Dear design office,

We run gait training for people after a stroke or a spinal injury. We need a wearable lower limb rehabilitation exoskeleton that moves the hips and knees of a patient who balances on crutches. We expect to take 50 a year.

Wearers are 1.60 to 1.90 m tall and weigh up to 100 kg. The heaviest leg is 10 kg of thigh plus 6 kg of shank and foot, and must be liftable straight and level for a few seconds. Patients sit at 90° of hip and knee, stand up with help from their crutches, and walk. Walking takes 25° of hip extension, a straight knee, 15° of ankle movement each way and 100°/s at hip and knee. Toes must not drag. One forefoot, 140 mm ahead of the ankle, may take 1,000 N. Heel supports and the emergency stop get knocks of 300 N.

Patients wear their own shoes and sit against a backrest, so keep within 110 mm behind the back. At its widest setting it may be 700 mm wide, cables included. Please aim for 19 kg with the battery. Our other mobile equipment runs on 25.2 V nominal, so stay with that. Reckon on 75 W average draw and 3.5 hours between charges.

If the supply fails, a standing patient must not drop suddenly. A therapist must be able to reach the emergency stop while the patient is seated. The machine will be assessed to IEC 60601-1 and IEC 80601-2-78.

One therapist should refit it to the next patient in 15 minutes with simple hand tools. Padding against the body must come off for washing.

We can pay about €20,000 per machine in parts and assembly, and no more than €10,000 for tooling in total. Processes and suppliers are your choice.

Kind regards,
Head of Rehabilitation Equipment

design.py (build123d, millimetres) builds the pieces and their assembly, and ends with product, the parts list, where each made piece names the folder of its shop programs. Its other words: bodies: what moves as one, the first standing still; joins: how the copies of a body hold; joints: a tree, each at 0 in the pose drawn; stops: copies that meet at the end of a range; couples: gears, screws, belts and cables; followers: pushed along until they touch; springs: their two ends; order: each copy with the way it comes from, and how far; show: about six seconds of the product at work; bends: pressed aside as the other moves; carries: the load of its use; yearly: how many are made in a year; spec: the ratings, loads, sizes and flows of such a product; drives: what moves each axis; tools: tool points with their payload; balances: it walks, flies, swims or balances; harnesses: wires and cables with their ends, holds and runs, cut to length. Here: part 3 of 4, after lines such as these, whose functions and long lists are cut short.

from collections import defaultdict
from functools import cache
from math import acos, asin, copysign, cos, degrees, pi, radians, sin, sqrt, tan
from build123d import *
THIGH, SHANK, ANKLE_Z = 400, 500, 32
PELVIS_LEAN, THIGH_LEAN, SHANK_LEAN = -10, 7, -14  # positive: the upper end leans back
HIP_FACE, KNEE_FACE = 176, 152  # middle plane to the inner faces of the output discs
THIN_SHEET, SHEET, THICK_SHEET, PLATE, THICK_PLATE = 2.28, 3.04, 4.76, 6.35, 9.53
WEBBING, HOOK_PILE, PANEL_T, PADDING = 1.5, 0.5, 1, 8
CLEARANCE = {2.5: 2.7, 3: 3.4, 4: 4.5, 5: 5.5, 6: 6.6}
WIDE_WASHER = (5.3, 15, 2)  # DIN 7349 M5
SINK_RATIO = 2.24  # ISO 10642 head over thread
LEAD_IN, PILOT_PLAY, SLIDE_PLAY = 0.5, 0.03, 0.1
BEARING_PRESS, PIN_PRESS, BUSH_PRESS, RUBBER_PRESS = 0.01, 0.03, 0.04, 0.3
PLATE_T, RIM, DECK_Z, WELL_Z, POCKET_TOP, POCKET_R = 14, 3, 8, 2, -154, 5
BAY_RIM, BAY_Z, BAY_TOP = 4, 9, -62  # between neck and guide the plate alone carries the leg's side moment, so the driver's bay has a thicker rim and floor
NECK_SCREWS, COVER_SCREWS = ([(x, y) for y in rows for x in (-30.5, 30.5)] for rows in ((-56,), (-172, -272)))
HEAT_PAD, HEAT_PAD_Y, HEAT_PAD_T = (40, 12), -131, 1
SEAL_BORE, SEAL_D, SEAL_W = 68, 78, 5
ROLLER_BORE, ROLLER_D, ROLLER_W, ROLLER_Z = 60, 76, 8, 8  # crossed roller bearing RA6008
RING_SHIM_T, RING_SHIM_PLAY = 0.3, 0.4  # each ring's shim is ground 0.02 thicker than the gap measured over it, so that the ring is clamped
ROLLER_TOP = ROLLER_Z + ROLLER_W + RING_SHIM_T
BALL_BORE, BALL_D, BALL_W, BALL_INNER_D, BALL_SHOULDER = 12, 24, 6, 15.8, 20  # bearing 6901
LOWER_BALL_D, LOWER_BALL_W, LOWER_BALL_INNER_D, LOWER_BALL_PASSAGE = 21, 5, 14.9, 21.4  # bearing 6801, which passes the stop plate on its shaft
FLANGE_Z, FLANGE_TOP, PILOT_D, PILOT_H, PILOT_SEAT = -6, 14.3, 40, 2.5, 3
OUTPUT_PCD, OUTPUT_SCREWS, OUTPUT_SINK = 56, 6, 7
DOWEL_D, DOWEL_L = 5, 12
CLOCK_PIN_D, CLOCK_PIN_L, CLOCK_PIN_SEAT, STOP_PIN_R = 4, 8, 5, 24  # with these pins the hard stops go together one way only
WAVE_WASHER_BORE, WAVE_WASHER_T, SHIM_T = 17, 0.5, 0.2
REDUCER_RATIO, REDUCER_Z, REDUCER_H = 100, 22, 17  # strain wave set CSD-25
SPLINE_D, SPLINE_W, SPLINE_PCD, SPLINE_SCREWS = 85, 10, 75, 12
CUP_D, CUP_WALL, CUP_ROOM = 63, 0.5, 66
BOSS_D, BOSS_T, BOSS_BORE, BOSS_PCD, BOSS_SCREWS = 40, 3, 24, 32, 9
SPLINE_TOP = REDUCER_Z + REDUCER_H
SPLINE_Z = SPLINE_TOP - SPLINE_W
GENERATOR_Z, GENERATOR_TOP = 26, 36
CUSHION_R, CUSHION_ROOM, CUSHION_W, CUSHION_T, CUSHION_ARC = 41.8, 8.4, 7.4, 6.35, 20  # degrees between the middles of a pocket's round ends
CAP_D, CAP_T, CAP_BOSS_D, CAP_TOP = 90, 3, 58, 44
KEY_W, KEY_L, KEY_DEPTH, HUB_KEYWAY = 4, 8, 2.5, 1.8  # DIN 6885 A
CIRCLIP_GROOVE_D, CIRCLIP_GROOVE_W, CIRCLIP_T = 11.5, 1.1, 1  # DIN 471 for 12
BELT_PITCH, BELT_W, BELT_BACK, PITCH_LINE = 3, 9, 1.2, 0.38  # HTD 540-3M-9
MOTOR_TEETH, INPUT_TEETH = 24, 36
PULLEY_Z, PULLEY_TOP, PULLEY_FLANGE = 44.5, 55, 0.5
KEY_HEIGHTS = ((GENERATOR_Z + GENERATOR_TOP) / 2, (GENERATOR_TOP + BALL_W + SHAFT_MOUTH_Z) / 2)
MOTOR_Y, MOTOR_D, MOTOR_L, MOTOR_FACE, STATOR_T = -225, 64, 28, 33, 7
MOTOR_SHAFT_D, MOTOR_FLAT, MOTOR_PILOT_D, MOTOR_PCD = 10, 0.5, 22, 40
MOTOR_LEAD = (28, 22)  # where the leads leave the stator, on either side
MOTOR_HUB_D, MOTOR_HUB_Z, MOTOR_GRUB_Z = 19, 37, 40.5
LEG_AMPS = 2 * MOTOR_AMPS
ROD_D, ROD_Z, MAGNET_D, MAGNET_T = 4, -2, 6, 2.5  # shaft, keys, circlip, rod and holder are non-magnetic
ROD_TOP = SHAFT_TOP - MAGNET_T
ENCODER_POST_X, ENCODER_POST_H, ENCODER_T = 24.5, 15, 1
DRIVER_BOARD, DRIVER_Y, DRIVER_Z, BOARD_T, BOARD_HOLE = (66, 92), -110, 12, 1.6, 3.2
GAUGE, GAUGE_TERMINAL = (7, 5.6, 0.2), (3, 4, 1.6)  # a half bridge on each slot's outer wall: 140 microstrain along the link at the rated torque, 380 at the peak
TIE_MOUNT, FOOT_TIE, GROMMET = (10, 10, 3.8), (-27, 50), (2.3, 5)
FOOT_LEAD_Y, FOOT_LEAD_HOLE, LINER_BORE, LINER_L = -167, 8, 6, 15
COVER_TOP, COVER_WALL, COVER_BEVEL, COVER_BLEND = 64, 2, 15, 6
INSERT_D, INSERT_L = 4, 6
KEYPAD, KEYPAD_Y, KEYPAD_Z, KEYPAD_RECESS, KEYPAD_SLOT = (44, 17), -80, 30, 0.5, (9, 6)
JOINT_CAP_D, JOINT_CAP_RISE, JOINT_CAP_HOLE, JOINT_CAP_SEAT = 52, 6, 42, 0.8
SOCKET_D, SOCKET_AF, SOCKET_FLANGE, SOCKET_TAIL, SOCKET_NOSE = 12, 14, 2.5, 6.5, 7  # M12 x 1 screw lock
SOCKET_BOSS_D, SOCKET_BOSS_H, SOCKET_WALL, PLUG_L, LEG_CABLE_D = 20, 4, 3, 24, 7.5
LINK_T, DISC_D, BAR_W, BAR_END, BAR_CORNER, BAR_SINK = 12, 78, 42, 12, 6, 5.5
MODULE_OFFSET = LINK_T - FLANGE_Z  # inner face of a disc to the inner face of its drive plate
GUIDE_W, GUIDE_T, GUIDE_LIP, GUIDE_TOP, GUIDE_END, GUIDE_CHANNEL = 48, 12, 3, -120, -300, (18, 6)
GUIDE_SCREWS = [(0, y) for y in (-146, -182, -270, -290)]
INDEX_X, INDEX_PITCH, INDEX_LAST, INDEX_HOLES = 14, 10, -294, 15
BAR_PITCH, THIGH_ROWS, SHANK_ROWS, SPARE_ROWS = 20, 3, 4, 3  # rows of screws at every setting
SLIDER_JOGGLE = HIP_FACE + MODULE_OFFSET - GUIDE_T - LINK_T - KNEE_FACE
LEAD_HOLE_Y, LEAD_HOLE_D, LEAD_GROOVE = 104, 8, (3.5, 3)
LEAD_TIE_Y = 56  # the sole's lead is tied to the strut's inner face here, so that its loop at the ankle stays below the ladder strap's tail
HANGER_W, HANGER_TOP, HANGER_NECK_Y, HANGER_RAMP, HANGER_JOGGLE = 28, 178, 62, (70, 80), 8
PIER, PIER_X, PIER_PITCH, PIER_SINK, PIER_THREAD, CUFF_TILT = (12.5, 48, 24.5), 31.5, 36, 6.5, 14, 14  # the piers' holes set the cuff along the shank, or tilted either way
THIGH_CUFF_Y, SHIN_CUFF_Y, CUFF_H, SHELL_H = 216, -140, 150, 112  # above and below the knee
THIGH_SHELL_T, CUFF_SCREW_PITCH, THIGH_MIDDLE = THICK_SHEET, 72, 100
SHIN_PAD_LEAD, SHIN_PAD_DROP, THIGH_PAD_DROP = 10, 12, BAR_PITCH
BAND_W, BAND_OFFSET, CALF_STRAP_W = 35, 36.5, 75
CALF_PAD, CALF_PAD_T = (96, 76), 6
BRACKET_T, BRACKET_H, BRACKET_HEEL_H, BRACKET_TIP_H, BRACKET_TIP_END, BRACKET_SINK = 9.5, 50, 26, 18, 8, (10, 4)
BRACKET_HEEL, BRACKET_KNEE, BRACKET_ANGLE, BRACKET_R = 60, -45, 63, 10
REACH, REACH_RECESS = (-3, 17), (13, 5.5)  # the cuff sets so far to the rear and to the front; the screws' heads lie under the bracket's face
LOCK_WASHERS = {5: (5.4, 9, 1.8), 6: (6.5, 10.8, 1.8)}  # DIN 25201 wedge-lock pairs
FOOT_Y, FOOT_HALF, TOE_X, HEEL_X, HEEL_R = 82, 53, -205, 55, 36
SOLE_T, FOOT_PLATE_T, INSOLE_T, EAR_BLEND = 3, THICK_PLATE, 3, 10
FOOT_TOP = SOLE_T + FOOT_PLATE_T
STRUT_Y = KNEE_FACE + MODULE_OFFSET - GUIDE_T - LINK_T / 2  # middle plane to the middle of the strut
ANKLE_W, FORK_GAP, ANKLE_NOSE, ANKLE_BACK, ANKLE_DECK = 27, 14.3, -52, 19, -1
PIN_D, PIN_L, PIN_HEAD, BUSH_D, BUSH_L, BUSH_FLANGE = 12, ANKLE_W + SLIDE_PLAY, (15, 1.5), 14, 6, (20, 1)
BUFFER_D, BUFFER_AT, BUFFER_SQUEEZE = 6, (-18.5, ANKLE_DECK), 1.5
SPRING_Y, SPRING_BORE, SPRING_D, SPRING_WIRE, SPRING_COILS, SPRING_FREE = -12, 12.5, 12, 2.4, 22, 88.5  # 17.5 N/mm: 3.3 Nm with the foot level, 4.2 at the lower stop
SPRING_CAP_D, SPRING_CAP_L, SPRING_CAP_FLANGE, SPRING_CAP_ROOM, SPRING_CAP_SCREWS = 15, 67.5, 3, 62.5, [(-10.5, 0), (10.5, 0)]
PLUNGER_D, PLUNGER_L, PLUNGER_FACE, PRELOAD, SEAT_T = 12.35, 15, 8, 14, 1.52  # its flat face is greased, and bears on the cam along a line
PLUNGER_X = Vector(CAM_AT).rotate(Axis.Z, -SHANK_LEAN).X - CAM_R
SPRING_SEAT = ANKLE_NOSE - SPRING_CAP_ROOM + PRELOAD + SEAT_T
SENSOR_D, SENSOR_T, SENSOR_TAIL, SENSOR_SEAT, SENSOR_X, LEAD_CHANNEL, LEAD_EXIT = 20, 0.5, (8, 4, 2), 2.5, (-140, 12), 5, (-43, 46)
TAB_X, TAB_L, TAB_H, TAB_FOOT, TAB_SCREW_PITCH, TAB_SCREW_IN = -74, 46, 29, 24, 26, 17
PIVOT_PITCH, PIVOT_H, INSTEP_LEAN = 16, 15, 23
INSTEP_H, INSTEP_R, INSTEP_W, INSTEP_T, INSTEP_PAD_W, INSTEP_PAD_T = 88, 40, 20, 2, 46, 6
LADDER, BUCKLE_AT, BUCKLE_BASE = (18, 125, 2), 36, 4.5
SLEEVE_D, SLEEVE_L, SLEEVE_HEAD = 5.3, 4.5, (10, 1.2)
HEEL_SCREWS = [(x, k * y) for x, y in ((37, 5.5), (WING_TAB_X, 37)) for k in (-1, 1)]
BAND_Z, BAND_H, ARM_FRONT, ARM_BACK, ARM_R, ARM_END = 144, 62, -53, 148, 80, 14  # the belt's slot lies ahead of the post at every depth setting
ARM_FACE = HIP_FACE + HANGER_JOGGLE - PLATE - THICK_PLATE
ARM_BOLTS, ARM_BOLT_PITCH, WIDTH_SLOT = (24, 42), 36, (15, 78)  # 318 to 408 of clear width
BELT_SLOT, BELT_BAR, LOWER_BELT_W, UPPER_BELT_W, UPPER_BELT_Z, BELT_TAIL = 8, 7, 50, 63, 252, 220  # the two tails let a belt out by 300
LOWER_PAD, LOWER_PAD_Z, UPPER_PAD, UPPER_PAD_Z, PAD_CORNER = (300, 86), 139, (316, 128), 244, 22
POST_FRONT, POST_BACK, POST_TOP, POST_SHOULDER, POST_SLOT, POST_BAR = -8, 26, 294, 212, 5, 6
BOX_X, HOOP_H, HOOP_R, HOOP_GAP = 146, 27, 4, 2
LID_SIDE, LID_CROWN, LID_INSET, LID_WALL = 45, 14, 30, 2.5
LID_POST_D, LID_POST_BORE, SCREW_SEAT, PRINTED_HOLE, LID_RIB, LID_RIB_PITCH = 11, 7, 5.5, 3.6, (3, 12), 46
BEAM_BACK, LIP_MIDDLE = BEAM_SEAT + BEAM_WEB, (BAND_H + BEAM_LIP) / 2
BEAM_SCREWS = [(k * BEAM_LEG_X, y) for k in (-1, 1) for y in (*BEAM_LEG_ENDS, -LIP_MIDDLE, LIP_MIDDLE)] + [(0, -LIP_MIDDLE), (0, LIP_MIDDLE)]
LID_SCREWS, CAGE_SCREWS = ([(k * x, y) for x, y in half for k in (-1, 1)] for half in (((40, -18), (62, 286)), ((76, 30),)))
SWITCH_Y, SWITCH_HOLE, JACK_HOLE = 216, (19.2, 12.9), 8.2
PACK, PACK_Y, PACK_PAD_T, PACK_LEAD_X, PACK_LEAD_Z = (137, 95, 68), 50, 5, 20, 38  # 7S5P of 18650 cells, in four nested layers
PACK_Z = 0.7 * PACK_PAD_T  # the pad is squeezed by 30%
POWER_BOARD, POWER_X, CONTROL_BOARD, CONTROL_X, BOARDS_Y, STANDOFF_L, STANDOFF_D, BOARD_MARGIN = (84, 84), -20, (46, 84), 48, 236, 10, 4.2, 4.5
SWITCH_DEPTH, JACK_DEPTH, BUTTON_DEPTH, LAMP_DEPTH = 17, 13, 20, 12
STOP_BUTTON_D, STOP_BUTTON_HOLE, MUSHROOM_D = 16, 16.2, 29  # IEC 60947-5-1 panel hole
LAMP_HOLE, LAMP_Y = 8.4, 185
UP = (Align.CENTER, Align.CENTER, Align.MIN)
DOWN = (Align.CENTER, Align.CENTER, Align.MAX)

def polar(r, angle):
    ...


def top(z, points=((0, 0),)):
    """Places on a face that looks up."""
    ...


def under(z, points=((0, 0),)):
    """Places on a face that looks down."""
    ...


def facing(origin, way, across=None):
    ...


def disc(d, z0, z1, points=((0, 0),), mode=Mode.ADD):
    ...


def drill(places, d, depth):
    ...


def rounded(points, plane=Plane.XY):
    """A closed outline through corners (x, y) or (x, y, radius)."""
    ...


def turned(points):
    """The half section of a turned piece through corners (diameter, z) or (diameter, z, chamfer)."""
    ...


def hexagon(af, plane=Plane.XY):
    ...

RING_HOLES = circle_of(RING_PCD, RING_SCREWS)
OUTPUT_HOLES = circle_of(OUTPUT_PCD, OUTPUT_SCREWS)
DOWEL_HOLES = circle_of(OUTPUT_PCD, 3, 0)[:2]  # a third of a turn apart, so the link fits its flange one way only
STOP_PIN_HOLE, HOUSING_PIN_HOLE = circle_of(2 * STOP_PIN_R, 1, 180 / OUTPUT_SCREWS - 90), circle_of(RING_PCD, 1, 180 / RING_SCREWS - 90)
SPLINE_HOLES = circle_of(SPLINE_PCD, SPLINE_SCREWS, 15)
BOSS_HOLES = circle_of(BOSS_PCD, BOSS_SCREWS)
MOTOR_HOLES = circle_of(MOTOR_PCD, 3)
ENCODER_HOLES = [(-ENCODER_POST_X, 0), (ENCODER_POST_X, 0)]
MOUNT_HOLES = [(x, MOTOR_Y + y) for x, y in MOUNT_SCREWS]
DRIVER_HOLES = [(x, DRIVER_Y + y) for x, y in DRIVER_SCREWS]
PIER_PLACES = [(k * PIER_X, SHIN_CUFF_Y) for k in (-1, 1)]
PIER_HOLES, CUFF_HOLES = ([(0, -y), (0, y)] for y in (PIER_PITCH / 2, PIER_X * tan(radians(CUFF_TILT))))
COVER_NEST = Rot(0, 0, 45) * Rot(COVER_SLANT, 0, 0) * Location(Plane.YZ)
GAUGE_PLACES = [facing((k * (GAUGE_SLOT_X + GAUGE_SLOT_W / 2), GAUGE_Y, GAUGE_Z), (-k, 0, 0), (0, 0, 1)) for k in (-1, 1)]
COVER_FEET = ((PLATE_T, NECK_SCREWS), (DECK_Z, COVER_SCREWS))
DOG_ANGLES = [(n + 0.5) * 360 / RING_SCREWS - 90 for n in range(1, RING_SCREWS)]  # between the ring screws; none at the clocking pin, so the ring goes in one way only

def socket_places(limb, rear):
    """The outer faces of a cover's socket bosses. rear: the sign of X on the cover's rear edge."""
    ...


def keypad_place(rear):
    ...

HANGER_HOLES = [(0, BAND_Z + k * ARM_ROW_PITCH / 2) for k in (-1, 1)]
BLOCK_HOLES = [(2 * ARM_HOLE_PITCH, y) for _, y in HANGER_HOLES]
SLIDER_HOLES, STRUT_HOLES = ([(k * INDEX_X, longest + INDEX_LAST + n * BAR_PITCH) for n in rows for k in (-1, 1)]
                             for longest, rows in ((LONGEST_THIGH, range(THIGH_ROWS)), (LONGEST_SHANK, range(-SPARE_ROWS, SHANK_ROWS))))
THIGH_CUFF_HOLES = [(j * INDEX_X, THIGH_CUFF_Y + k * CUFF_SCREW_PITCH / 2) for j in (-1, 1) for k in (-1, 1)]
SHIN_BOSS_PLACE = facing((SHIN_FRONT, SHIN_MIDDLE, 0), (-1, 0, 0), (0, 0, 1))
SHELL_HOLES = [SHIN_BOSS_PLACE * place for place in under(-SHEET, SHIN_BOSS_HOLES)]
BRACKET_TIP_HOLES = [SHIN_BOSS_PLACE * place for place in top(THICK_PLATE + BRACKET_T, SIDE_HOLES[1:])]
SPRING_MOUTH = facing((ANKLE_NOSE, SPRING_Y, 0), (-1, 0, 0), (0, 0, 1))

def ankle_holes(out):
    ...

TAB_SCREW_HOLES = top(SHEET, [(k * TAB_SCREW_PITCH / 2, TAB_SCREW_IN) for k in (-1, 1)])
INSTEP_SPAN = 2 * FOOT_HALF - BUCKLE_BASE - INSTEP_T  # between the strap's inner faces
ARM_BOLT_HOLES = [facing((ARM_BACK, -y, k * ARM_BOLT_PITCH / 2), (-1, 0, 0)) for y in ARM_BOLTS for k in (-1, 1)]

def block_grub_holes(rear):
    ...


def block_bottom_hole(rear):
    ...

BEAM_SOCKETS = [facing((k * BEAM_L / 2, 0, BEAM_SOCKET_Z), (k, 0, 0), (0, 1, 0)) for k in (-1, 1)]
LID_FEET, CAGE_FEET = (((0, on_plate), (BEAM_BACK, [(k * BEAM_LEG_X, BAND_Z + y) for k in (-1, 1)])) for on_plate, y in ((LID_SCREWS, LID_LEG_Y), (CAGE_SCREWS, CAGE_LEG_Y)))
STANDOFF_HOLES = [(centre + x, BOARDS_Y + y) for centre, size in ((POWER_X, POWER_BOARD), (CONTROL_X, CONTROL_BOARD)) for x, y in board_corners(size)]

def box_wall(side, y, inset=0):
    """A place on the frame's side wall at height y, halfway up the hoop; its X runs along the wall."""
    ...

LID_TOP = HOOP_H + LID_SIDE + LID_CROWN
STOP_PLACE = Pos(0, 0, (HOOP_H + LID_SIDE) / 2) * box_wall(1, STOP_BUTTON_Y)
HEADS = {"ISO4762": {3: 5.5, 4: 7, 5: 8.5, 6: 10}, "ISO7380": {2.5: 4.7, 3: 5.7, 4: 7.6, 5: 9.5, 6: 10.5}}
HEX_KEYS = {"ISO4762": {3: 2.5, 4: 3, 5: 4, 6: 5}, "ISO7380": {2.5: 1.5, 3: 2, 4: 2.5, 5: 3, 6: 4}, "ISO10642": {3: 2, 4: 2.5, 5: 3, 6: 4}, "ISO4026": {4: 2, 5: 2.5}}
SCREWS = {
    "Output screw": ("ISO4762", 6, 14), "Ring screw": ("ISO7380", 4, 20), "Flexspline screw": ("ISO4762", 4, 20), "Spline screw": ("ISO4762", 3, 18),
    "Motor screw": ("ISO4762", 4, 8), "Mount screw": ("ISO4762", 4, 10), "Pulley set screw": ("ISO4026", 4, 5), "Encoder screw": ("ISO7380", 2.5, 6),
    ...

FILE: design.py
@cache
def make_screw(name):
    standard, d, length = SCREWS[name]
    crown = {"ISO4762": d, "ISO7380": 0.55 * d}.get(standard, 0)
    with BuildPart() as screw:
        disc(d, -length, 0)
        chamfer(screw.edges().sort_by(Axis.Z)[0], min(0.1 * d, 0.6))
        if standard == "ISO4762":
            revolve(turned([(0, 0), (HEADS[standard][d], 0), (HEADS[standard][d], crown, 0.1 * d), (0, crown)]), Axis.Z)
        elif standard == "ISO7380":
            r = HEADS[standard][d] / 2
            with BuildSketch(Plane.XZ):
                with BuildLine():
                    Polyline((0.45 * r, crown), (0, crown), (0, 0), (r, 0), (r, 0.15 * crown))
                    RadiusArc((0.45 * r, crown), (r, 0.15 * crown), r)
                make_face()
            revolve(axis=Axis.Z)
        elif standard == "ISO10642":
            Cone(d / 2, SINK_RATIO * d / 2, (SINK_RATIO - 1) * d / 2, align=DOWN)
        extrude(hexagon(HEX_KEYS[standard][d], Plane.XY.offset(crown)), -0.4 * d, mode=Mode.SUBTRACT)
    return screw.part


@cache
def ring(bore, d, t):
    with BuildPart() as part:
        disc(d, 0, t)
        drill(top(t), bore, t)
    return part.part


@cache
def nut(bore, af, t):
    with BuildPart() as part:
        extrude(hexagon(af), t)
        drill(top(t), bore, t)
    return part.part


@cache
def pin(d, length, edge):
    with BuildPart() as part:
        revolve(turned([(0, 0), (d, 0, edge), (d, length, edge), (0, length)]), Axis.Z)
    return part.part


def make_roller_inner_ring():
    return ring(ROLLER_BORE, (ROLLER_BORE + ROLLER_D) / 2 - 0.1, ROLLER_W)


def make_roller_outer_ring():
    return ring((ROLLER_BORE + ROLLER_D) / 2, ROLLER_D, ROLLER_W)


def make_ball_inner_ring():
    return ring(BALL_BORE, BALL_INNER_D, BALL_W)


def make_ball_outer_ring():
    return ring(BALL_INNER_D + 0.1, BALL_D, BALL_W)


def make_lower_ball_inner_ring():
    return ring(BALL_BORE, LOWER_BALL_INNER_D, LOWER_BALL_W)


def make_lower_ball_outer_ring():
    return ring(LOWER_BALL_INNER_D + 0.1, LOWER_BALL_D, LOWER_BALL_W)


def make_wave_washer():
    return ring(WAVE_WASHER_BORE, LOWER_BALL_D - 0.4, WAVE_WASHER_T)


def make_friction_shim():
    with BuildPart() as shim:
        add(ring(BOSS_BORE + 0.4, BOSS_D, SHIM_T))
        drill(top(SHIM_T, BOSS_HOLES), CLEARANCE[4], SHIM_T)
    return shim.part


def make_lip_seal():
    with BuildPart() as seal:
        revolve(turned([(SEAL_BORE + 2, 0), (SEAL_D + RUBBER_PRESS, 0), (SEAL_D + RUBBER_PRESS, SEAL_W, LEAD_IN), (SEAL_D - 3, SEAL_W), (SEAL_D - 3, 1.5), (SEAL_BORE + 4, 1.5), (SEAL_BORE + 3, 4.5), (SEAL_BORE, 4.5), (SEAL_BORE, 3)]), Axis.Z)
    return seal.part


def make_flexspline():
    floor, cup = REDUCER_Z + BOSS_T - 1.5, CUP_D - 2 * CUP_WALL
    with BuildPart() as spline:
        revolve(turned([(BOSS_BORE, REDUCER_Z), (BOSS_D, REDUCER_Z), (BOSS_D, floor), (CUP_D, floor), (CUP_D, SPLINE_TOP - 0.5), (cup, SPLINE_TOP - 0.5), (cup, floor + CUP_WALL),
                        (BOSS_D, floor + CUP_WALL), (BOSS_D, REDUCER_Z + BOSS_T), (BOSS_BORE, REDUCER_Z + BOSS_T)]), Axis.Z)
        drill(under(REDUCER_Z, BOSS_HOLES), CLEARANCE[4], BOSS_T)
    return spline.part

def make_circular_spline():
    with BuildPart() as spline:
        disc(SPLINE_D - PILOT_PLAY, SPLINE_Z, SPLINE_TOP)
        drill(top(SPLINE_TOP), CUP_D + 0.2, SPLINE_W)
        drill(top(SPLINE_TOP, SPLINE_HOLES), CLEARANCE[3], SPLINE_W)
    return spline.part


def keyed_bore(z0, z1):
    drill(top(z1), BALL_BORE + 0.02, z1 - z0)
    with Locations((0, 0, z0)):
        Box(BALL_BORE / 2 + HUB_KEYWAY, KEY_W + 0.02, z1 - z0, align=(Align.MIN, Align.CENTER, Align.MIN), mode=Mode.SUBTRACT)


def make_wave_generator():
    d = CUP_D - 2 * CUP_WALL - 0.2
    with BuildPart() as generator:
        revolve(turned([(0, GENERATOR_Z), (22, GENERATOR_Z), (22, SPLINE_TOP - 7), (d, SPLINE_TOP - 7, LEAD_IN), (d, SPLINE_TOP - 0.7), (34, SPLINE_TOP - 0.7), (34, GENERATOR_TOP - 1),
                        (BALL_INNER_D - 0.6, GENERATOR_TOP - 1), (BALL_INNER_D - 0.6, GENERATOR_TOP), (0, GENERATOR_TOP)]), Axis.Z)
        keyed_bore(GENERATOR_Z, GENERATOR_TOP)
    return generator.part


def make_key():
    with BuildPart() as key:
        with BuildSketch(Plane.YZ.offset(BALL_BORE / 2 - KEY_DEPTH)):
            SlotOverall(KEY_L, KEY_W, rotation=90)
        extrude(amount=KEY_W)
    return key.part


def make_circlip():
    with BuildPart() as clip:
        with BuildSketch():
            Circle(CIRCLIP_GROOVE_D / 2 + 1.8)
            with Locations((-8, -2.2), (-8, 2.2)):
                Circle(1.7)
                Circle(0.8, mode=Mode.SUBTRACT)
            Circle(CIRCLIP_GROOVE_D / 2, mode=Mode.SUBTRACT)
            Rectangle(BALL_BORE, 1.2, align=(Align.MAX, Align.CENTER), mode=Mode.SUBTRACT)
        extrude(amount=CIRCLIP_T)
    return clip.part


def pulley_radius(teeth):
    return teeth * BELT_PITCH / (2 * pi) - PITCH_LINE


def pulley_rim(teeth):
    r = pulley_radius(teeth)
    with BuildSketch(Plane.XY.offset(PULLEY_Z)) as toothed:
        Circle(r)
        with PolarLocations(r - 0.3, teeth, 180 / teeth):
            Circle(0.95, mode=Mode.SUBTRACT)
    extrude(toothed.sketch, PULLEY_TOP - PULLEY_Z)
    for z in (PULLEY_Z, PULLEY_TOP - PULLEY_FLANGE):
        disc(2 * r + 5, z, z + PULLEY_FLANGE)


def make_input_pulley():
    with BuildPart() as pulley:
        pulley_rim(INPUT_TEETH)
        disc(BALL_INNER_D - 0.6, GENERATOR_TOP + BALL_W, PULLEY_Z)
        keyed_bore(GENERATOR_TOP + BALL_W, PULLEY_TOP)
    return pulley.part


def make_motor_pulley():
    with BuildPart() as pulley:
        pulley_rim(MOTOR_TEETH)
        disc(MOTOR_HUB_D, MOTOR_HUB_Z, PULLEY_Z)
        drill(top(PULLEY_TOP), MOTOR_SHAFT_D + 0.02, PULLEY_TOP - MOTOR_HUB_Z)
        drill([facing((MOTOR_HUB_D / 2, 0, MOTOR_GRUB_Z), (1, 0, 0))], 4, MOTOR_HUB_D / 2)
    return pulley.part


def make_toothed_belt():
    big, small = pulley_radius(INPUT_TEETH), pulley_radius(MOTOR_TEETH)
    slope, motor = -degrees(asin((big - small) / -MOTOR_Y)), Vector(0, MOTOR_Y)
    with BuildPart() as toothed_belt:
        with BuildSketch(Plane.XY.offset((PULLEY_Z + PULLEY_TOP - BELT_W) / 2)):
            for more, mode in ((BELT_BACK, Mode.ADD), (0, Mode.SUBTRACT)):  # the belt's back, without its teeth
                with BuildLine():
                    upper = ThreePointArc(*[polar(big + more, a) for a in (slope, 90, 180 - slope)])
                    lower = ThreePointArc(*[motor + polar(small + more, a) for a in (180 - slope, 270, slope)])
                    Line(upper @ 1, lower @ 0)
                    Line(lower @ 1, upper @ 0)
                make_face(mode=mode)
        extrude(amount=BELT_W)
    return toothed_belt.part


def make_motor_stator():
    with BuildPart() as stator:
        disc(MOTOR_D, MOTOR_FACE - STATOR_T, MOTOR_FACE)
        disc(MOTOR_PILOT_D, MOTOR_FACE, MOTOR_FACE + 2)
        disc(MOTOR_D - 11, MOTOR_FACE - MOTOR_L + 3, MOTOR_FACE)
        with Locations(*top(MOTOR_FACE, [(k * MOTOR_LEAD[0], MOTOR_LEAD[1] - 6) for k in (-1, 1)])):
            Box(8, 12, STATOR_T, align=DOWN)
        drill(top(MOTOR_FACE + 2), MOTOR_SHAFT_D + 0.1, MOTOR_L)
        drill(top(MOTOR_FACE, MOTOR_HOLES), 4, STATOR_T)
    return stator.part


def make_motor_rotor():
    back = MOTOR_FACE - MOTOR_L
    with BuildPart() as rotor:
        disc(MOTOR_D - 2, back, MOTOR_FACE - STATOR_T - 0.5)
        disc(MOTOR_D - 10, back + 2, MOTOR_FACE, mode=Mode.SUBTRACT)
        disc(MOTOR_SHAFT_D, back, PULLEY_TOP)
        with Locations((MOTOR_SHAFT_D / 2, 0, MOTOR_HUB_Z)):
            Box(2 * MOTOR_FLAT, MOTOR_SHAFT_D, PULLEY_TOP, align=UP, mode=Mode.SUBTRACT)
    return rotor.part


def make_encoder_post():
    with BuildPart() as post:
        extrude(hexagon(5), ENCODER_POST_H)
        disc(2.5, -4.5, 0)
        drill(top(ENCODER_POST_H), 2.5, 7)
    return post.part


def make_magnet():
    return pin(MAGNET_D, MAGNET_T, 0.2)


def make_dowel():
    return pin(DOWEL_D, DOWEL_L, LEAD_IN)


def make_clocking_pin():
    return pin(CLOCK_PIN_D, CLOCK_PIN_L, 0.4)


def make_driver_spacer():
    return ring(BOARD_HOLE, 6, DRIVER_Z - BAY_Z)


def make_thermal_pad():
    with BuildPart() as pad:
        Box(HEAT_PAD[0] - 2, HEAT_PAD[1] - 2, HEAT_PAD_T, align=UP)
    return pad.part


def make_strain_gauge():
    with BuildPart() as gauge:
        Box(*GAUGE, align=UP)
        with Locations((GAUGE[0] / 2, 0, 0)):
            Box(*GAUGE_TERMINAL, align=UP)
    return gauge.part


def make_tie_mount():
    with BuildPart() as mount:
        Box(*TIE_MOUNT[:2], 1, align=UP)
        Box(4, 7, TIE_MOUNT[2], align=UP)
        with Locations((0, 0, 1)):
            Box(4, 4, TIE_MOUNT[2] - 2, align=UP, mode=Mode.SUBTRACT)
    return mount.part


def make_grommet():
    bore, length = GROMMET
    with BuildPart() as grommet:
        revolve(turned([(bore, -1.5), (LEAD_HOLE_D + 3, -1.5, LEAD_IN), (LEAD_HOLE_D + 3, 0), (LEAD_HOLE_D + RUBBER_PRESS, 0), (LEAD_HOLE_D + RUBBER_PRESS, length, LEAD_IN), (bore, length)]), Axis.Z)
    return grommet.part


def make_lead_liner():
    d = FOOT_LEAD_HOLE + RUBBER_PRESS
    with BuildPart() as liner:
        revolve(turned([(LINER_BORE, -1), (FOOT_LEAD_HOLE + 3, -1), (FOOT_LEAD_HOLE + 3, 0), (d, 0), (d, LINER_L, LEAD_IN), (LINER_BORE, LINER_L)]), Axis.Z)
    return liner.part


def make_insert():
    with BuildPart() as insert:
        disc(INSERT_D, -INSERT_L, 0)
        drill(top(0), 3, INSERT_L)
    return insert.part


def make_keypad():
    with BuildPart() as keypad:
        with BuildSketch():
            RectangleRounded(*KEYPAD, 3)
        extrude(amount=0.8)
        with BuildSketch():
            with GridLocations(KEYPAD[0] / 2 - 2, 0, 2, 1):
                SlotOverall(16, 10)
        extrude(amount=1.8)
        fillet(keypad.edges().group_by(Axis.Z)[-1], 0.8)
    return keypad.part


def make_cable_socket():
    with BuildPart() as socket:
        extrude(hexagon(SOCKET_AF), SOCKET_FLANGE)
        disc(SOCKET_D, -SOCKET_TAIL, SOCKET_FLANGE + SOCKET_NOSE)
    return socket.part


def make_socket_nut():
    return nut(SOCKET_D, SOCKET_AF, SOCKET_FLANGE)


def make_cable_plug():
    with BuildPart() as plug:
        revolve(turned([(SOCKET_D, 0), (15, 0, LEAD_IN), (15, 10, 1), (11.5, 10), (10, PLUG_L, LEAD_IN), (0, PLUG_L), (0, SOCKET_NOSE + 0.5), (SOCKET_D, SOCKET_NOSE + 0.5)]), Axis.Z)
    return plug.part


def make_ankle_bush():
    with BuildPart() as bush:
        disc(BUSH_FLANGE[0], 0, BUSH_FLANGE[1])
        disc(BUSH_D + BUSH_PRESS, BUSH_FLANGE[1] - BUSH_L, 0)
        drill(top(BUSH_FLANGE[1]), PIN_D + 0.04, LINK_T)
    return bush.part


def make_ankle_buffer():
    return pin(BUFFER_D, ANKLE_W, LEAD_IN)


def make_wide_washer():
    return ring(*WIDE_WASHER)


def make_lock_washer(d):
    return ring(*LOCK_WASHERS[d])


def make_sole_sensor():
    with BuildPart() as sensor:
        disc(SENSOR_D, 0, SENSOR_T)
        with Locations((SENSOR_D / 2, 0, 0)):
            Box(*SENSOR_TAIL, align=UP)
    return sensor.part


def make_sleeve_nut():
    with BuildPart() as sleeve:
        revolve(turned([(4, -SLEEVE_L), (SLEEVE_D, -SLEEVE_L), (SLEEVE_D, 0), (SLEEVE_HEAD[0], 0), (*SLEEVE_HEAD, LEAD_IN), (4, SLEEVE_HEAD[1])]), Axis.Z)
        with Locations((0, 0, SLEEVE_HEAD[1])):
            Box(SLEEVE_HEAD[0], 1, 0.6, align=DOWN, mode=Mode.SUBTRACT)
    return sleeve.part


def make_ladder_strap():
    """In the instep strap's frame."""
    width, length, t = LADDER
    with BuildPart() as ladder:
        with BuildSketch(Plane.YZ.offset(FOOT_HALF)):
            SlotCenterPoint(((length - width / 2) / 2, 0), (0, 0), width)
            Circle(CLEARANCE[5] / 2, mode=Mode.SUBTRACT)
        extrude(amount=t)
        with BuildSketch():
            with Locations(*[(FOOT_HALF + t, y) for y in range(18, length - 12, 4)]):
                Polygon((0, 0), (1, 0), (0, 3), align=None)
        extrude(amount=width / 2 - 2, both=True)
    return ladder.part


def make_ratchet_buckle():
    """In the instep strap's frame: base, cheeks, pawl and lever."""
    base, over, half = FOOT_HALF - BUCKLE_BASE, FOOT_HALF + LADDER[2] + 1, LADDER[0] / 2 + 0.3
    with BuildPart() as buckle:
        extrude(rounded([(base, BUCKLE_AT - 18, 1), (over + 7, BUCKLE_AT - 18, 5), (over + 7, BUCKLE_AT + 12, 5), (base, BUCKLE_AT + 12, 1)]), half + 2, both=True)
        with Locations((FOOT_HALF, BUCKLE_AT, 0)):
            Box(20, 60, 2 * half, align=(Align.MIN, Align.CENTER, Align.CENTER), mode=Mode.SUBTRACT)
        disc(6, -half, half, [(over + 3, BUCKLE_AT - 11), (over + 3, BUCKLE_AT + 5)])
        with BuildSketch(Plane.YZ.offset(over + 5)):
            with Locations((BUCKLE_AT + 10, 0)):
                RectangleRounded(30, 2 * half + 6, 9)
                with Locations((-3, 0)):
                    RectangleRounded(14, 2 * half - 4, 3, mode=Mode.SUBTRACT)
        extrude(amount=2.4)
        drill([facing((base, BUCKLE_AT, 0), (-1, 0, 0))], 4, BUCKLE_BASE)
    return buckle.part


def make_battery_pack():
    with BuildPart() as pack:
        Box(*PACK, align=UP)
        fillet(pack.edges(), 4)
    return pack.part


def make_standoff():
    return ring(3, STANDOFF_D, STANDOFF_L)


def make_clinch_nut():
    with BuildPart() as clinch:
        revolve(turned([(3, -0.9), (STANDOFF_D, -0.9), (STANDOFF_D, 0), (6.3, 0), (6.3, 1.5), (3, 1.5)]), Axis.Z)
    return clinch.part


def make_main_switch():
    with BuildPart() as switch:
        Box(21, 15, 2, align=UP)
        Box(19, 12.7, 11, align=DOWN)
        extrude(rounded([(-8.3, 2), (8.3, 2), (8.3, 5), (-8.3, 3)], Plane.XZ), 5, both=True)
        with Locations((-3.5, 0, 0), (3.5, 0, 0)):
            Box(0.8, 4.8, SWITCH_DEPTH, align=DOWN)
    return switch.part


def make_charge_socket():
    with BuildPart() as jack:
        revolve(turned([(0, -JACK_DEPTH), (6.5, -JACK_DEPTH), (6.5, -8), (8, -8), (8, 0), (10, 0), (10, 2), (5.6, 2), (5.6, -7), (2, -7), (2, 1), (0, 1)]), Axis.Z)
    return jack.part


def make_panel_nut():
    return nut(8, 11, 2)


def make_stop_button():
    with BuildPart() as button:
        revolve(turned([(0, -BUTTON_DEPTH), (STOP_BUTTON_D, -BUTTON_DEPTH), (STOP_BUTTON_D, 0), (22, 0), (22, 3), (14, 3), (14, 9), (MUSHROOM_D, 9, 1), (MUSHROOM_D, 18, 4), (0, 18)]), Axis.Z)
    return button.part


def make_stop_button_nut():
    return nut(STOP_BUTTON_D, 19, 4)


def make_status_lamp():
    with BuildPart() as lamp:
        revolve(turned([(0, -LAMP_DEPTH), (8, -LAMP_DEPTH, LEAD_IN), (8, 0), (11, 0), (11, 3, 2), (0, 3)]), Axis.Z)
    return lamp.part


# ================================================================ where each copy sits, in the order of assembly
# Screws in tapped metal, set screws and encoder posts too, go in with medium threadlocker; the bar, arm, hanger and block screws, which are set for each wearer, go in dry,
# and those of the shin bracket on wedge-lock washers. The strut's eight screws go into the four lowest of its rows that lie on the guide.
SIDES = {"left": -1, "right": 1}
KNEE_AT = Vector(SHANK * sin(radians(SHANK_LEAN)), 0, ANKLE_Z + SHANK * cos(radians(SHANK_LEAN)))
HIP_AT = KNEE_AT + Vector(THIGH * sin(radians(THIGH_LEAN)), 0, THIGH * cos(radians(THIGH_LEAN)))
ANKLE_AT = Vector(0, 0, ANKLE_Z)
HIP_POSE, KNEE_POSE, ANKLE_POSE = THIGH_LEAN - PELVIS_LEAN, THIGH_LEAN - SHANK_LEAN, -SHANK_LEAN
PELVIS = Location(HIP_AT, (0, PELVIS_LEAN, 0))
BOX = PELVIS * facing((BOX_X, 0, 0), (1, 0, 0), (0, 1, 0))
BEAM = BOX * Pos(0, BAND_Z, 0)
OUT, IN = (0, 0, 1), (0, 0, -1)

places, bodies, joins, order, parts = defaultdict(list), defaultdict(list), [], [], defaultdict(dict)


def limb_frame(side, joint, lean, face):
    """On a joint's axis, face from the middle plane: Y up the link, Z outward."""
    k = SIDES[side]
    return Location(joint, (0, lean, 0)) * facing((0, k * face, 0), (0, k, 0), (-k, 0, 0))


def module_frame(side, joint):
    return limb_frame(side, HIP_AT, THIGH_LEAN, HIP_FACE + MODULE_OFFSET) if joint == "hip" else limb_frame(side, KNEE_AT, SHANK_LEAN, KNEE_FACE + MODULE_OFFSET)


def link_frame(side, joint):
    return limb_frame(side, HIP_AT, PELVIS_LEAN, HIP_FACE) if joint == "hip" else limb_frame(side, KNEE_AT, THIGH_LEAN, KNEE_FACE)


def strut_frame(side):
    return limb_frame(side, ANKLE_AT, SHANK_LEAN, STRUT_Y - LINK_T / 2)


def ankle_frame(side):
    return facing((0, SIDES[side] * STRUT_Y, ANKLE_Z), (0, -1, 0), (1, 0, 0))


def foot_frame(side):
    return Pos(0, SIDES[side] * FOOT_Y, FOOT_TOP)


def point(frame, x=0, y=0, z=0):
    return [round(v, 3) for v in (frame * Pos(x, y, z)).position]


def way(frame, *direction):
    return [round(v, 6) for v in (frame * Pos(Vector(direction).normalized())).position - frame.position]


def copies(piece, body, at):
    names = []
    for place in at:
        places[piece].append(place)
        names.append(f"{piece}-{len(places[piece])}")
    bodies[body] += names
    return names


def fit(steps, piece, body, frame, at=(Location(),), come=OUT, travel=70, join=None, **how):
    """Places copies of a piece in a frame as one step; they come from a direction of their own frame."""
    at = [frame * place for place in at]
    names = copies(piece, body, at)
    steps.append({"put": names, **(how or {"from": way(at[0], *come), "travel": travel})})
    if join:
        joins.extend([name, *join] for name in names)
    return names[0] if len(names) == 1 else names


def fit_unit(steps, members, frame, come=OUT):
    """The fixed and the moving part of one bought unit."""
    names = [copies(piece, body, [frame])[0] for piece, body in members]
    steps.append({"put": names, "from": way(frame, *come), "travel": 70})
    return names


def fit_group(steps, name, inner, frame, come=OUT, travel=120, **how):
    steps += [{"group": name, "steps": inner}, {"put": ["@" + name], **(how or {"from": way(frame, *come), "travel": travel})}]


def build_drive(side, joint):
    name, frame = f"{side} {joint}", module_frame(side, joint)
    case, output = (f"{side} thigh", "pelvis") if joint == "hip" else (f"{side} shank", f"{side} thigh")
    shaft, rotor, flange = f"{name} input", f"{name} rotor", link_frame(side, joint) * Pos(0, 0, MODULE_OFFSET)
    steps, cushioned, keyed, tip, motor, got = [], [], [], [], [], parts[name]

    got["plate"] = plate = fit(steps, "Drive plate", case, frame)
    got["gauges"] = [fit(steps, "Strain gauge", case, frame * place, join=(plate, "glue"), path=[way(frame * place, *OUT), [40 * v for v in way(frame, *OUT)]]) for place in GAUGE_PLACES]
    fit(steps, "Lip seal", case, frame, come=IN, join=(plate, "press"))
    fit(steps, "Clocking pin", case, frame, top(PLATE_T - CLOCK_PIN_SEAT, HOUSING_PIN_HOLE), join=(plate, "press"))
    fit_unit(steps, [("Roller outer ring", case), ("Roller inner ring", output)], frame * Pos(0, 0, ROLLER_Z))
    hub = fit(steps, "Output flange", output, flange, come=IN)
    fit(steps, "Dowel", output, flange, top(FLANGE_Z - DOWEL_L / 2 + 1, DOWEL_HOLES), IN, join=(hub, "press"))
    fit(steps, "Clocking pin", output, flange, top(FLANGE_TOP - CLOCK_PIN_SEAT, STOP_PIN_HOLE), join=(hub, "press"))
    rod = fit(steps, "Encoder rod", output, frame, join=(hub, "press"))
    fit(steps, "Wave washer", output, frame, top(FLANGE_TOP - LOWER_BALL_W - WAVE_WASHER_T))
    fit(steps, "Friction shim", output, flange, top(FLANGE_TOP))
    fit(steps, "Inner ring shim", output, frame, top(ROLLER_TOP - RING_SHIM_T))
    fit(steps, f"{name.capitalize()} stop plate", output, flange)
    fit(steps, "Friction shim", output, flange, top(REDUCER_Z - SHIM_T))
    fit(steps, "Outer ring shim", case, frame, top(ROLLER_TOP - RING_SHIM_T))
    fit(cushioned, "Reducer housing", case, frame)
    fit(cushioned, "Stop ring", case, frame, come=IN)
    fit(cushioned, "Stop buffer", case, frame, [Location((0, 0, REDUCER_Z - CUSHION_T), (0, 0, angle)) for angle in DOG_ANGLES], IN)
    fit_group(steps, f"{name} housing", cushioned, frame)  # flange sealant on both its faces and under the input cap keeps the grease in
    fit(steps, "Ring screw", case, frame, under(0, RING_HOLES))
    got["flexspline"] = fit(steps, "Flexspline", output, flange)
    fit(steps, "Flexspline screw", output, flange, top(REDUCER_Z + BOSS_T, BOSS_HOLES))
    fit(steps, "Circular spline", case, frame)
    spindle = fit(keyed, "Input shaft", shaft, frame)
    # Both bearings are pressed onto the shaft on the bench, by their inner rings; their outer rings slide into their seats
    lower = fit_unit(keyed, [("Lower ball outer ring", output), ("Lower ball inner ring", shaft)], frame * Pos(0, 0, FLANGE_TOP - LOWER_BALL_W), IN)
    fit(keyed, "Key", shaft, frame, top(KEY_HEIGHTS[0]), (1, 0, 0))
    got["generator"] = fit(keyed, "Wave generator", shaft, frame)
    upper = fit_unit(keyed, [("Ball outer ring", case), ("Ball inner ring", shaft)], frame * Pos(0, 0, GENERATOR_TOP))
    joins.extend([bearing[1], spindle, "press"] for bearing in (lower, upper))
    fit_group(steps, f"{name} input shaft", keyed, frame)
    fit(steps, "Key", shaft, frame, top(KEY_HEIGHTS[1]), (1, 0, 0))
    fit(steps, "Input cap", case, frame)
    fit(steps, "Spline screw", case, frame, top(SPLINE_TOP + CAP_T, SPLINE_HOLES))
    got["input pulley"] = fit(steps, "Input pulley", shaft, frame)
    fit(steps, "Circlip", shaft, frame, top(PULLEY_TOP), join=(spindle, "snap"))
    holder = fit(tip, "Magnet holder", output, frame, top(ROD_TOP), join=(rod, "glue"))
    fit(tip, "Magnet", output, frame, top(ROD_TOP), join=(holder, "glue"))
    fit_group(steps, f"{name} magnet", tip, frame)

    axle = frame * Pos(0, MOTOR_Y, 0)
    fit(motor, "Motor mount", case, axle)
    got["motor"] = fit_unit(motor, [("Motor stator", case), ("Motor rotor", rotor)], axle, IN)
    fit(motor, "Motor screw", case, axle, top(MOTOR_FACE + SHEET, MOTOR_HOLES))
    got["motor pulley"] = fit(motor, "Motor pulley", rotor, axle)
    fit(motor, "Pulley set screw", rotor, axle, [facing((MOTOR_SHAFT_D / 2 - MOTOR_FLAT + SCREWS["Pulley set screw"][2], 0, MOTOR_GRUB_Z), (1, 0, 0))])
    fit_group(steps, f"{name} motor", motor, frame)
    got["belt"] = fit(steps, "Toothed belt", case, frame, in_place="wound")  # looped over the pulleys while the motor is loose
    fit(steps, "Mount screw", case, frame, top(DECK_Z + SHEET, MOUNT_HOLES))

    fit(steps, "Thermal pad", case, frame * Pos(0, HEAT_PAD_Y, DRIVER_Z - HEAT_PAD_T), join=(plate, "glue"))
    fit(steps, "Driver spacer", case, frame, top(BAY_Z, DRIVER_HOLES))
    got["driver"] = fit(steps, "Driver board", case, frame * Pos(0, DRIVER_Y, DRIVER_Z), path=[[8 * v for v in way(frame, *OUT)], [90 * v for v in way(frame, 1, 0, 0)]])
    fit(steps, "Driver screw", case, frame, top(DRIVER_Z + BOARD_T, DRIVER_HOLES))
    fit(steps, "Encoder post", case, frame, top(CAP_TOP, ENCODER_HOLES))
    got["encoder"] = fit(steps, "Encoder board", case, frame, under(CAP_TOP + ENCODER_POST_H + ENCODER_T), IN)
    fit(steps, "Encoder screw", case, frame, top(CAP_TOP + ENCODER_POST_H + ENCODER_T, ENCODER_HOLES))
    got["guide"] = fit(steps, "Length guide", case, frame, come=IN)
    fit(steps, "Guide screw", case, frame, under(GUIDE_CHANNEL[1] - GUIDE_T, GUIDE_SCREWS))
    if joint == "knee":
        fit(steps, "Lead liner", case, frame, top(GUIDE_CHANNEL[1] - GUIDE_T, [(0, FOOT_LEAD_Y)]), IN, join=(got["guide"], "press"))
    fit_group(order, f"{name} drive", steps, frame)
    got["bolted"] = fit(order, "Output screw", output, link_frame(side, joint), under(OUTPUT_SINK, OUTPUT_HOLES))[0]


def build_cover(side, joint):
    limb, frame, rear = "thigh" if joint == "hip" else "shank", module_frame(side, joint), -SIDES[side]
    body, steps, got = f"{side} {limb}", [], parts[f"{side} {joint}"]
    got["cover"] = cover = fit(steps, f"{side.capitalize()} {limb} cover", body, frame * COVER_NEST.inverse())
    fit(steps, "Insert", body, frame, [place for foot in COVER_FEET for place in under(*foot)], join=(cover, "press"))  # knurled and melted in
    fit(steps, "Joint cap", body, frame, top(COVER_TOP - JOINT_CAP_SEAT), join=(cover, "snap"))
    got["keypad"] = fit(steps, "Keypad", body, frame * keypad_place(rear), join=(cover, "glue"))
    got["sockets"] = []
    for place in socket_places(limb, rear):
        fit(steps, "Socket nut", body, frame * place, under(-SOCKET_WALL), path=[[14 * v for v in way(frame * place, *IN)], [60 * v for v in way(frame, *IN)]])
        got["sockets"].append((fit(steps, "Cable socket", body, frame * place), frame * place))
    fit_group(order, f"{body} cover", steps, frame)
    fit(order, "Cover screw", body, frame, under(0, NECK_SCREWS + COVER_SCREWS))


def build_foot(side):
    k, foot, shank, got = SIDES[side], f"{side} foot", f"{side} shank", parts[f"{side} ankle"]
    deck, ankle, steps, strut, binding = foot_frame(side), ankle_frame(side), [], [], []
    got["plate"] = plate = fit(steps, f"{side.capitalize()} foot plate", foot, deck, top(-FOOT_PLATE_T))
    got["bracket"] = fit(steps, "Ankle bracket", foot, ankle, come=(0, 1, 0))
    fit(steps, "Ankle screw", foot, deck, under(-FOOT_PLATE_T, ankle_holes(k)))
    fit(steps, "Sole", foot, deck, (under if k > 0 else top)(-FOOT_PLATE_T - SOLE_T / 2), (0, 0, k), join=(plate, "glue"))
    got["sensors"] = fit(steps, "Sole sensor", foot, deck, [Location((x, 0, -SENSOR_SEAT), (0, 0, turn)) for x, turn in zip(SENSOR_X, (0, 180))], join=(plate, "glue"))
    for x, sensor in zip(SENSOR_X, got["sensors"]):
        fit(steps, "Sensor puck", foot, deck, top(SENSOR_T - SENSOR_SEAT, [(x, 0)]), join=(sensor, "glue"))
    got["tie mount"] = fit(steps, "Tie mount", foot, deck, [Location((FOOT_TIE[0], k * FOOT_TIE[1], 0), (0, 0, 90))], join=(plate, "glue"))
    tabs = [Location((TAB_X, j * FOOT_HALF, 0), (0, 0, 90 + 90 * j)) for j in (-1, 1)]
    fit(steps, "Side tab", foot, deck, tabs)
    fit(steps, "Tab screw", foot, deck, [tab * hole for tab in tabs for hole in TAB_SCREW_HOLES])

    instep = deck * Location((TAB_X + PIVOT_PITCH / 2, 0, PIVOT_H), (0, INSTEP_LEAN, 0)) * facing((0, 0, 0), (k, 0, 0), (0, k, 0))
    strap = fit(binding, "Instep strap", foot, instep)
    fit_unit(binding, [("Ratchet buckle", foot), ("Ladder strap", foot)], instep, (1, 0, 0))
    fit(binding, "Strap screw", foot, instep, [facing((INSTEP_SPAN - FOOT_HALF, BUCKLE_AT, 0), (-1, 0, 0))], travel=20)
    fit(binding, "Instep pad", foot, instep, join=(strap, "glue"), in_place="wound")  # curled into the strap
    fit_group(steps, f"{side} binding", binding, instep, (0, 1, 0))
    for j in (-1, 1):
        fit(steps, "Sleeve nut", foot, instep, [facing((j * (FOOT_HALF + INSTEP_T), 0, 0), (j, 0, 0))])
        fit(steps, "Strap screw", foot, instep, [facing((j * (FOOT_HALF - SHEET), 0, 0), (-j, 0, 0))], travel=20)

    got["strut"] = fit(strut, f"{side.capitalize()} shank strut", shank, strut_frame(side))
    for face in (under(0), top(LINK_T)):
        fit(strut, "Ankle bush", shank, strut_frame(side), face, join=(got["strut"], "press"))
    got["grommet"] = fit(strut, "Grommet", shank, strut_frame(side), top(0, [(0, LEAD_HOLE_Y)]), IN, join=(got["strut"], "press"))
    got["strut tie mount"] = fit(strut, "Tie mount", shank, strut_frame(side), under(0, [(0, LEAD_TIE_Y)]), join=(got["strut"], "glue"))
    fit_group(steps, f"{side} strut", strut, deck)
    fit(steps, "Ankle pin", foot, limb_frame(side, ANKLE_AT, 0, STRUT_Y - ANKLE_W / 2), come=IN, travel=35)
    outer = limb_frame(side, ANKLE_AT, 0, STRUT_Y - ANKLE_W / 2 + PIN_L)
    fit(steps, "Wide washer", foot, outer)
    fit(steps, "Pin screw", foot, outer, top(WIDE_WASHER[2]))
    got["buffer"] = fit(steps, "Ankle buffer", foot, ankle, top(-ANKLE_W / 2, [BUFFER_AT]), (0, 0, -k), join=(got["bracket"], "press"))
    bore = ankle * facing((0, SPRING_Y, 0), (1, 0, 0))
    got["plunger"] = fit(steps, "Plunger", f"{side} plunger", bore, top(PLUNGER_X - PLUNGER_L), IN)
    got["spring"] = fit(steps, "Ankle spring", foot, bore, top(SPRING_SEAT), IN)
    fit(steps, "Spring seat", foot, bore, top(SPRING_SEAT - SEAT_T), IN)
    fit(steps, "Spring cap", foot, ankle * SPRING_MOUTH)
    fit(steps, "Cap screw", foot, ankle * SPRING_MOUTH, top(SPRING_CAP_FLANGE, SPRING_CAP_SCREWS))
    fit(steps, "Preload screw", foot, ankle * SPRING_MOUTH, top(SPRING_CAP_ROOM - PRELOAD + SCREWS["Preload screw"][2]))
    got["cup"] = fit(steps, "Heel cup", foot, deck)
    fit(steps, "Tab screw", foot, deck, top(THIN_SHEET, HEEL_SCREWS))
    fit_group(order, foot, steps, deck, path=[[0, -k * 5, 0], [0, 0, -250]])
    got["bolted"] = fit(order, "Bar screw", shank, strut_frame(side), under(BAR_SINK, [(x, y) for x, y in STRUT_HOLES if y >= SHANK + INDEX_LAST][:2 * SHANK_ROWS]))[0]

def build_cuffs(side):
    k, thigh, shank = SIDES[side], f"{side} thigh", f"{side} shank"
    inward, steps, slider = Rot(90 + 90 * k, 0, 0), [], link_frame(side, "knee")
    cuff = Location((slider * Pos(0, THIGH_CUFF_Y, SLIDER_JOGGLE)).position, (0, THIGH_LEAN, 0)) * inward
    parts[f"{side} hip"]["shell"] = thigh_shell = fit(order, "Thigh shell", thigh, cuff, path=[[0, -k * 5, 0], [-200, 0, 0]])
    fit(order, "Cuff screw", thigh, slider, under(SLIDER_JOGGLE - THIGH_SHELL_T, THIGH_CUFF_HOLES))

    knee = module_frame(side, "knee")
    for pier in under(0, PIER_PLACES):
        fit(order, "Cuff pier", shank, knee * pier)
        fit(order, "Pier screw", shank, knee * pier, top(PIER[2] - PIER_SINK, PIER_HOLES))
    shin = Location((knee * Pos(0, SHIN_CUFF_Y, -PIER[2])).position, (0, SHANK_LEAN + CUFF_TILT, 0)) * inward
    parts[f"{side} knee"]["bracket"] = fit(order, "Shin bracket", shank, shin, come=(-1, 0, 0), travel=120)
    floor, tilted = REACH_RECESS[1] - BRACKET_T - PIER[2], [(x, y + k * v) for (x, y), (_, v) in zip(PIER_PLACES, CUFF_HOLES)]
    fit(order, "Reach washer", shank, knee, under(floor, tilted), travel=15)
    fit(order, "Reach screw", shank, knee, under(floor - LOCK_WASHERS[6][2], tilted), travel=20)  # the reach is set with the shell off, as the shell covers the front screw
    parts[f"{side} knee"]["shell"] = shell = fit(steps, "Shin shell", shank, shin)
    fit(steps, "Shin boss", shank, shin * SHIN_BOSS_PLACE)
    fit(steps, "Shell screw", shank, shin, SHELL_HOLES)
    fit(steps, "Shin band", shank, shin, top(-BAND_OFFSET) + top(BAND_OFFSET), (-1, 0, 0), join=(shell, "glue"))
    fit_group(order, f"{side} shin cuff", steps, shin, (1, 0, 0))
    fit(order, "Bracket washer", shank, shin, [hole * Pos(0, 0, -BRACKET_SINK[1]) for hole in BRACKET_TIP_HOLES])
    fit(order, "Bracket screw", shank, shin, [hole * Pos(0, 0, LOCK_WASHERS[5][2] - BRACKET_SINK[1]) for hole in BRACKET_TIP_HOLES])
    return cuff, thigh_shell, shin, shell


def line_cuffs(side, cuff, thigh_shell, shin, shin_shell):
    # The pads are curled in and cling to self-adhesive hook tape, so they peel off for washing
    k, thigh, shank = SIDES[side], f"{side} thigh", f"{side} shank"
    fit(order, "Thigh strap", thigh, cuff, in_place="threaded")
    fit(order, "Thigh pad", thigh, cuff, top(k * THIGH_PAD_DROP), join=(thigh_shell, "glue"), in_place="wound")
    fit(order, "Calf pad", shank, shin, [facing((BRACKET_HEEL - CALF_PAD[0] / 2, BRACKET_T, 0), (0, 1, 0), (1, 0, 0))], (1, 0, 0), join=(parts[f"{side} knee"]["bracket"], "glue"))
    fit(order, "Calf strap", shank, shin, in_place="threaded")
    fit(order, "Shin pad", shank, shin, top(k * SHIN_PAD_DROP), join=(shin_shell, "glue"), in_place="wound")
    got = parts[f"{side} ankle"]
    got["insole"] = fit(order, "Insole", f"{side} foot", foot_frame(side), (under if k > 0 else top)(INSOLE_T / 2), join=(got["plate"], "glue"), path=[[0, 0, 9], [-260, 0, 0]])


def build_pelvis():
    fit(order, "Crossbeam", "pelvis", BEAM)
    for side, k in SIDES.items():
        arm = PELVIS * Location((0, 0, BAND_Z), (90 + 90 * k, 0, 0))
        fit(order, "Side arm", "pelvis", arm, come=(0, -1, 0), travel=100)
        fit(order, "Nut bar", "pelvis", BEAM, top(BEAM_BACK, [(k * sum(ARM_BOLTS) / 2, j * ARM_BOLT_PITCH / 2) for j in (-1, 1)]))
        fit(order, "Arm screw", "pelvis", arm, ARM_BOLT_HOLES)
        fit(order, "Belt post", "pelvis", PELVIS * facing((0, k * (ARM_FACE + THICK_PLATE + PLATE / 2), 0), (0, -1, 0), (1, 0, 0)), come=(0, 0, -k))
        fit(order, "Hip hanger", "pelvis", link_frame(side, "hip"))
        block, inner = link_frame(side, "hip") * Pos(0, 0, HANGER_JOGGLE), limb_frame(side, HIP_AT, PELVIS_LEAN, ARM_FACE)
        fit(order, f"{side.capitalize()} clamp block", "pelvis", block)
        fit(order, "Hanger screw", "pelvis", inner, under(0, HANGER_HOLES))
        fit(order, "Block screw", "pelvis", inner, under(0, [(-k * x, y) for x, y in BLOCK_HOLES]))
        fit(order, "Block set screw", "pelvis", block, [hole * Pos(0, 0, -SLIDE_PLAY / 2) for hole in block_grub_holes(-k)])
        fit(order, "Block bottom screw", "pelvis", block, block_bottom_hole(-k))


def build_box():
    got, steps, lid = parts["box"], [], []
    got["sockets"] = [(fit(order, "Cable socket", "pelvis", BEAM * place, travel=30), BEAM * place) for place in BEAM_SOCKETS]
    got["plate"] = plate = fit(steps, "Back plate", "pelvis", BOX)
    fit(steps, "Lower hoop", "pelvis", BOX, join=(plate, "weld"))  # TIG stitches on the outside corner, dressed flush
    hoop = fit(steps, "Upper hoop", "pelvis", BOX, join=(plate, "weld"))
    fit(steps, "Standoff", "pelvis", BOX, top(-SHEET, STANDOFF_HOLES), IN, join=(plate, "press"))
    fit(steps, "Clinch nut", "pelvis", BOX, under(-SHEET, LID_SCREWS + CAGE_SCREWS), join=(plate, "press"))
    got["switch"] = fit(steps, "Main switch", "pelvis", BOX * box_wall(-1, SWITCH_Y), join=(hoop, "snap"))
    got["jack"] = fit(steps, "Charge socket", "pelvis", BOX * box_wall(1, SWITCH_Y))
    fit(steps, "Panel nut", "pelvis", BOX * box_wall(1, SWITCH_Y), under(-THIN_SHEET), travel=20)
    fit_group(order, "box frame", steps, BOX, IN, 60)
    fit(order, "Back plate screw", "pelvis", BEAM, under(-SHEET, BEAM_SCREWS))
    for key, piece, x in (("power", "Power board", POWER_X), ("control", "Control board", CONTROL_X)):
        got[key] = fit(order, piece, "pelvis", BOX * Pos(x, BOARDS_Y, STANDOFF_L - SHEET))
    fit(order, "Board screw", "pelvis", BOX, top(STANDOFF_L - SHEET + BOARD_T, STANDOFF_HOLES))
    fit(order, "Battery pad", "pelvis", BOX * Pos(0, PACK_Y, 0), join=(plate, "glue"))
    got["pack"] = fit(order, "Battery pack", "pelvis", BOX * Pos(0, PACK_Y, PACK_Z))
    fit(order, "Battery cage", "pelvis", BOX, travel=90)
    got["equipped"] = fit(order, "Box screw", "pelvis", BOX, [place for z, points in CAGE_FEET for place in top(z + SCREW_SEAT, points)])[0]
    fit(lid, "Rear lid", "pelvis", BOX)
    got["stop"] = fit(lid, "Stop button", "pelvis", BOX * STOP_PLACE)
    fit(lid, "Stop button nut", "pelvis", BOX * STOP_PLACE, under(-LID_WALL), travel=30)
    got["lamp"] = fit(lid, "Status lamp", "pelvis", BOX * Pos(0, LAMP_Y, LID_TOP))
    fit(lid, "Panel nut", "pelvis", BOX, under(LID_TOP - LID_WALL, [(0, LAMP_Y)]))
    fit_group(order, "rear lid", lid, BOX)
    fit(order, "Box screw", "pelvis", BOX, [place for z, points in LID_FEET for place in top(z + SCREW_SEAT, points)], travel=100)
    fit(order, "Back pad", "pelvis", BOX, come=IN, join=(plate, "glue"))  # on self-adhesive hook tape, so it peels off


def plug_in(side):
    ends = [("pelvis", parts["box"]["sockets"][SIDES[side] > 0]), *((f"{side} thigh", s) for s in parts[f"{side} hip"]["sockets"]), (f"{side} shank", parts[f"{side} knee"]["sockets"][0])]
    parts[side]["plugs"] = [(socket, fit(order, "Cable plug", body, frame, top(SOCKET_FLANGE), travel=15), frame) for body, (socket, frame) in ends]


def fit_belts():
    for name, front, z, pad_z in (("Lower", ARM_FRONT, BAND_Z, LOWER_PAD_Z), ("Upper", POST_FRONT, UPPER_BELT_Z, UPPER_PAD_Z)):
        webbing = fit(order, f"{name} belt", "pelvis", PELVIS, top(z), in_place="threaded")
        back = PELVIS * facing((front + HOOK_PILE + WEBBING, 0, pad_z), (1, 0, 0), (0, 1, 0))
        panel = fit(order, f"{name} belt panel", "pelvis", back, travel=20, join=(webbing, "sew"))
        fit(order, f"{name} belt pad", "pelvis", back, top(PANEL_T), travel=20, join=(panel, "glue"))


build_pelvis()
for leg in SIDES:
    build_drive(leg, "hip")
    fit(order, "Thigh slider", f"{leg} thigh", link_frame(leg, "knee"), come=IN)
    fit(order, "Bar screw", f"{leg} thigh", link_frame(leg, "knee"), under(SLIDER_JOGGLE + BAR_SINK, SLIDER_HOLES))
    build_drive(leg, "knee")
    build_foot(leg)
    build_cover(leg, "hip")
    build_cover(leg, "knee")
build_box()
for leg, shells in [(leg, build_cuffs(leg)) for leg in SIDES]:
    line_cuffs(leg, *shells)
    plug_in(leg)
fit_belts()


# ================================================================ wiring
# Rails: VBAT 25.2 V from one pack through a 40 A fuse, charged through the jack at 2 A to 28.7 V, which leaves room for what sitting down feeds back.
#   By "pack status" the controller reads the pack's thermistor and its gauge (cells, charge, current), and starts no stand-up that the pack can't finish.
#   VBUS 25.2 V to each leg through its contactor and a 20 A fuse; a leg's two drivers draw 14 A without end, and 29 A for the second or two of standing up.
#   VSW, 2 A, from the main switch: 3.3 V 0.6 A for the control board, the legs' precharge, and through the stop button the contactors' coils, which a live charger holds off.
#   Closed contactors feed VSW as well, so switching off only asks the controller to let go, which it does once the wearer sits.
#   Each driver board makes 12 V for its gate drivers and its brake relay, and 3.3 V for its controller and sensors.
# Each motor (7 A, 18 A peak; no holding brake): driver J5 by "phases"; its Hall sensors, encoder and thermistor: J6 by "motor sensors".
# Joint encoder: J7. Strain gauges: J8. Keypad: J9. Heel and toe sensors: J10 of the knee's driver, by "sole" and "sole tail", which part at a plug in the guide's channel.
# Supply, CAN and ENABLE, with one return: "feed" in the box, "hip cable", "hip inlet" to J1 and J2, "outlet" from J3 and J4, "knee cable", "knee inlet".
#   Inlet and outlet are tied to the thigh cover alone, and come off with it once their plugs are pulled.
# Stop button: power board J6; one contact drops both contactors, the other takes ENABLE away.
#   Without ENABLE, or without any supply, each driver's brake relay falls shut across its motor's windings, so that the wearer sinks slowly.
LEG_CORES = [("GND", "black", LEG_AMPS), ("VBUS", "red", LEG_AMPS), ("CANH", "yellow", 0.05), ("CANL", "green", 0.05), ("ENABLE", "orange", 0.01)]
SOCKET_PINS = [(-1.8, 1.4), (1.8, 1.4), (-2.4, -1.6), (0, -2.4), (2.4, -1.6)]
COLOURS = ("red", "black", "white", "yellow", "green", "blue", "orange", "violet")
SOLE_COLOURS = ("red", "white", "orange", "yellow")
DOWN_LINK, UP_LINK = (0, -1, 0), (0, 1, 0)
harnesses = []


def socket_on(board_copy, ref, **more):
    return {"board": board_copy, "ref": ref, **more}


def leads_of(copy, frame, at, out, row, pitch, by="lead"):
    return {"on": copy, "by": by, "at": point(frame, *at), "out": way(frame, *out), "row": way(frame, *row), "pitch": pitch}


def hold(frame, at, along, **how):
    return {"at": point(frame, *at), "along": way(frame, *along), **how}


def run(frame, *stops):
    return [point(frame, *stop) if isinstance(stop, tuple) else stop for stop in stops]
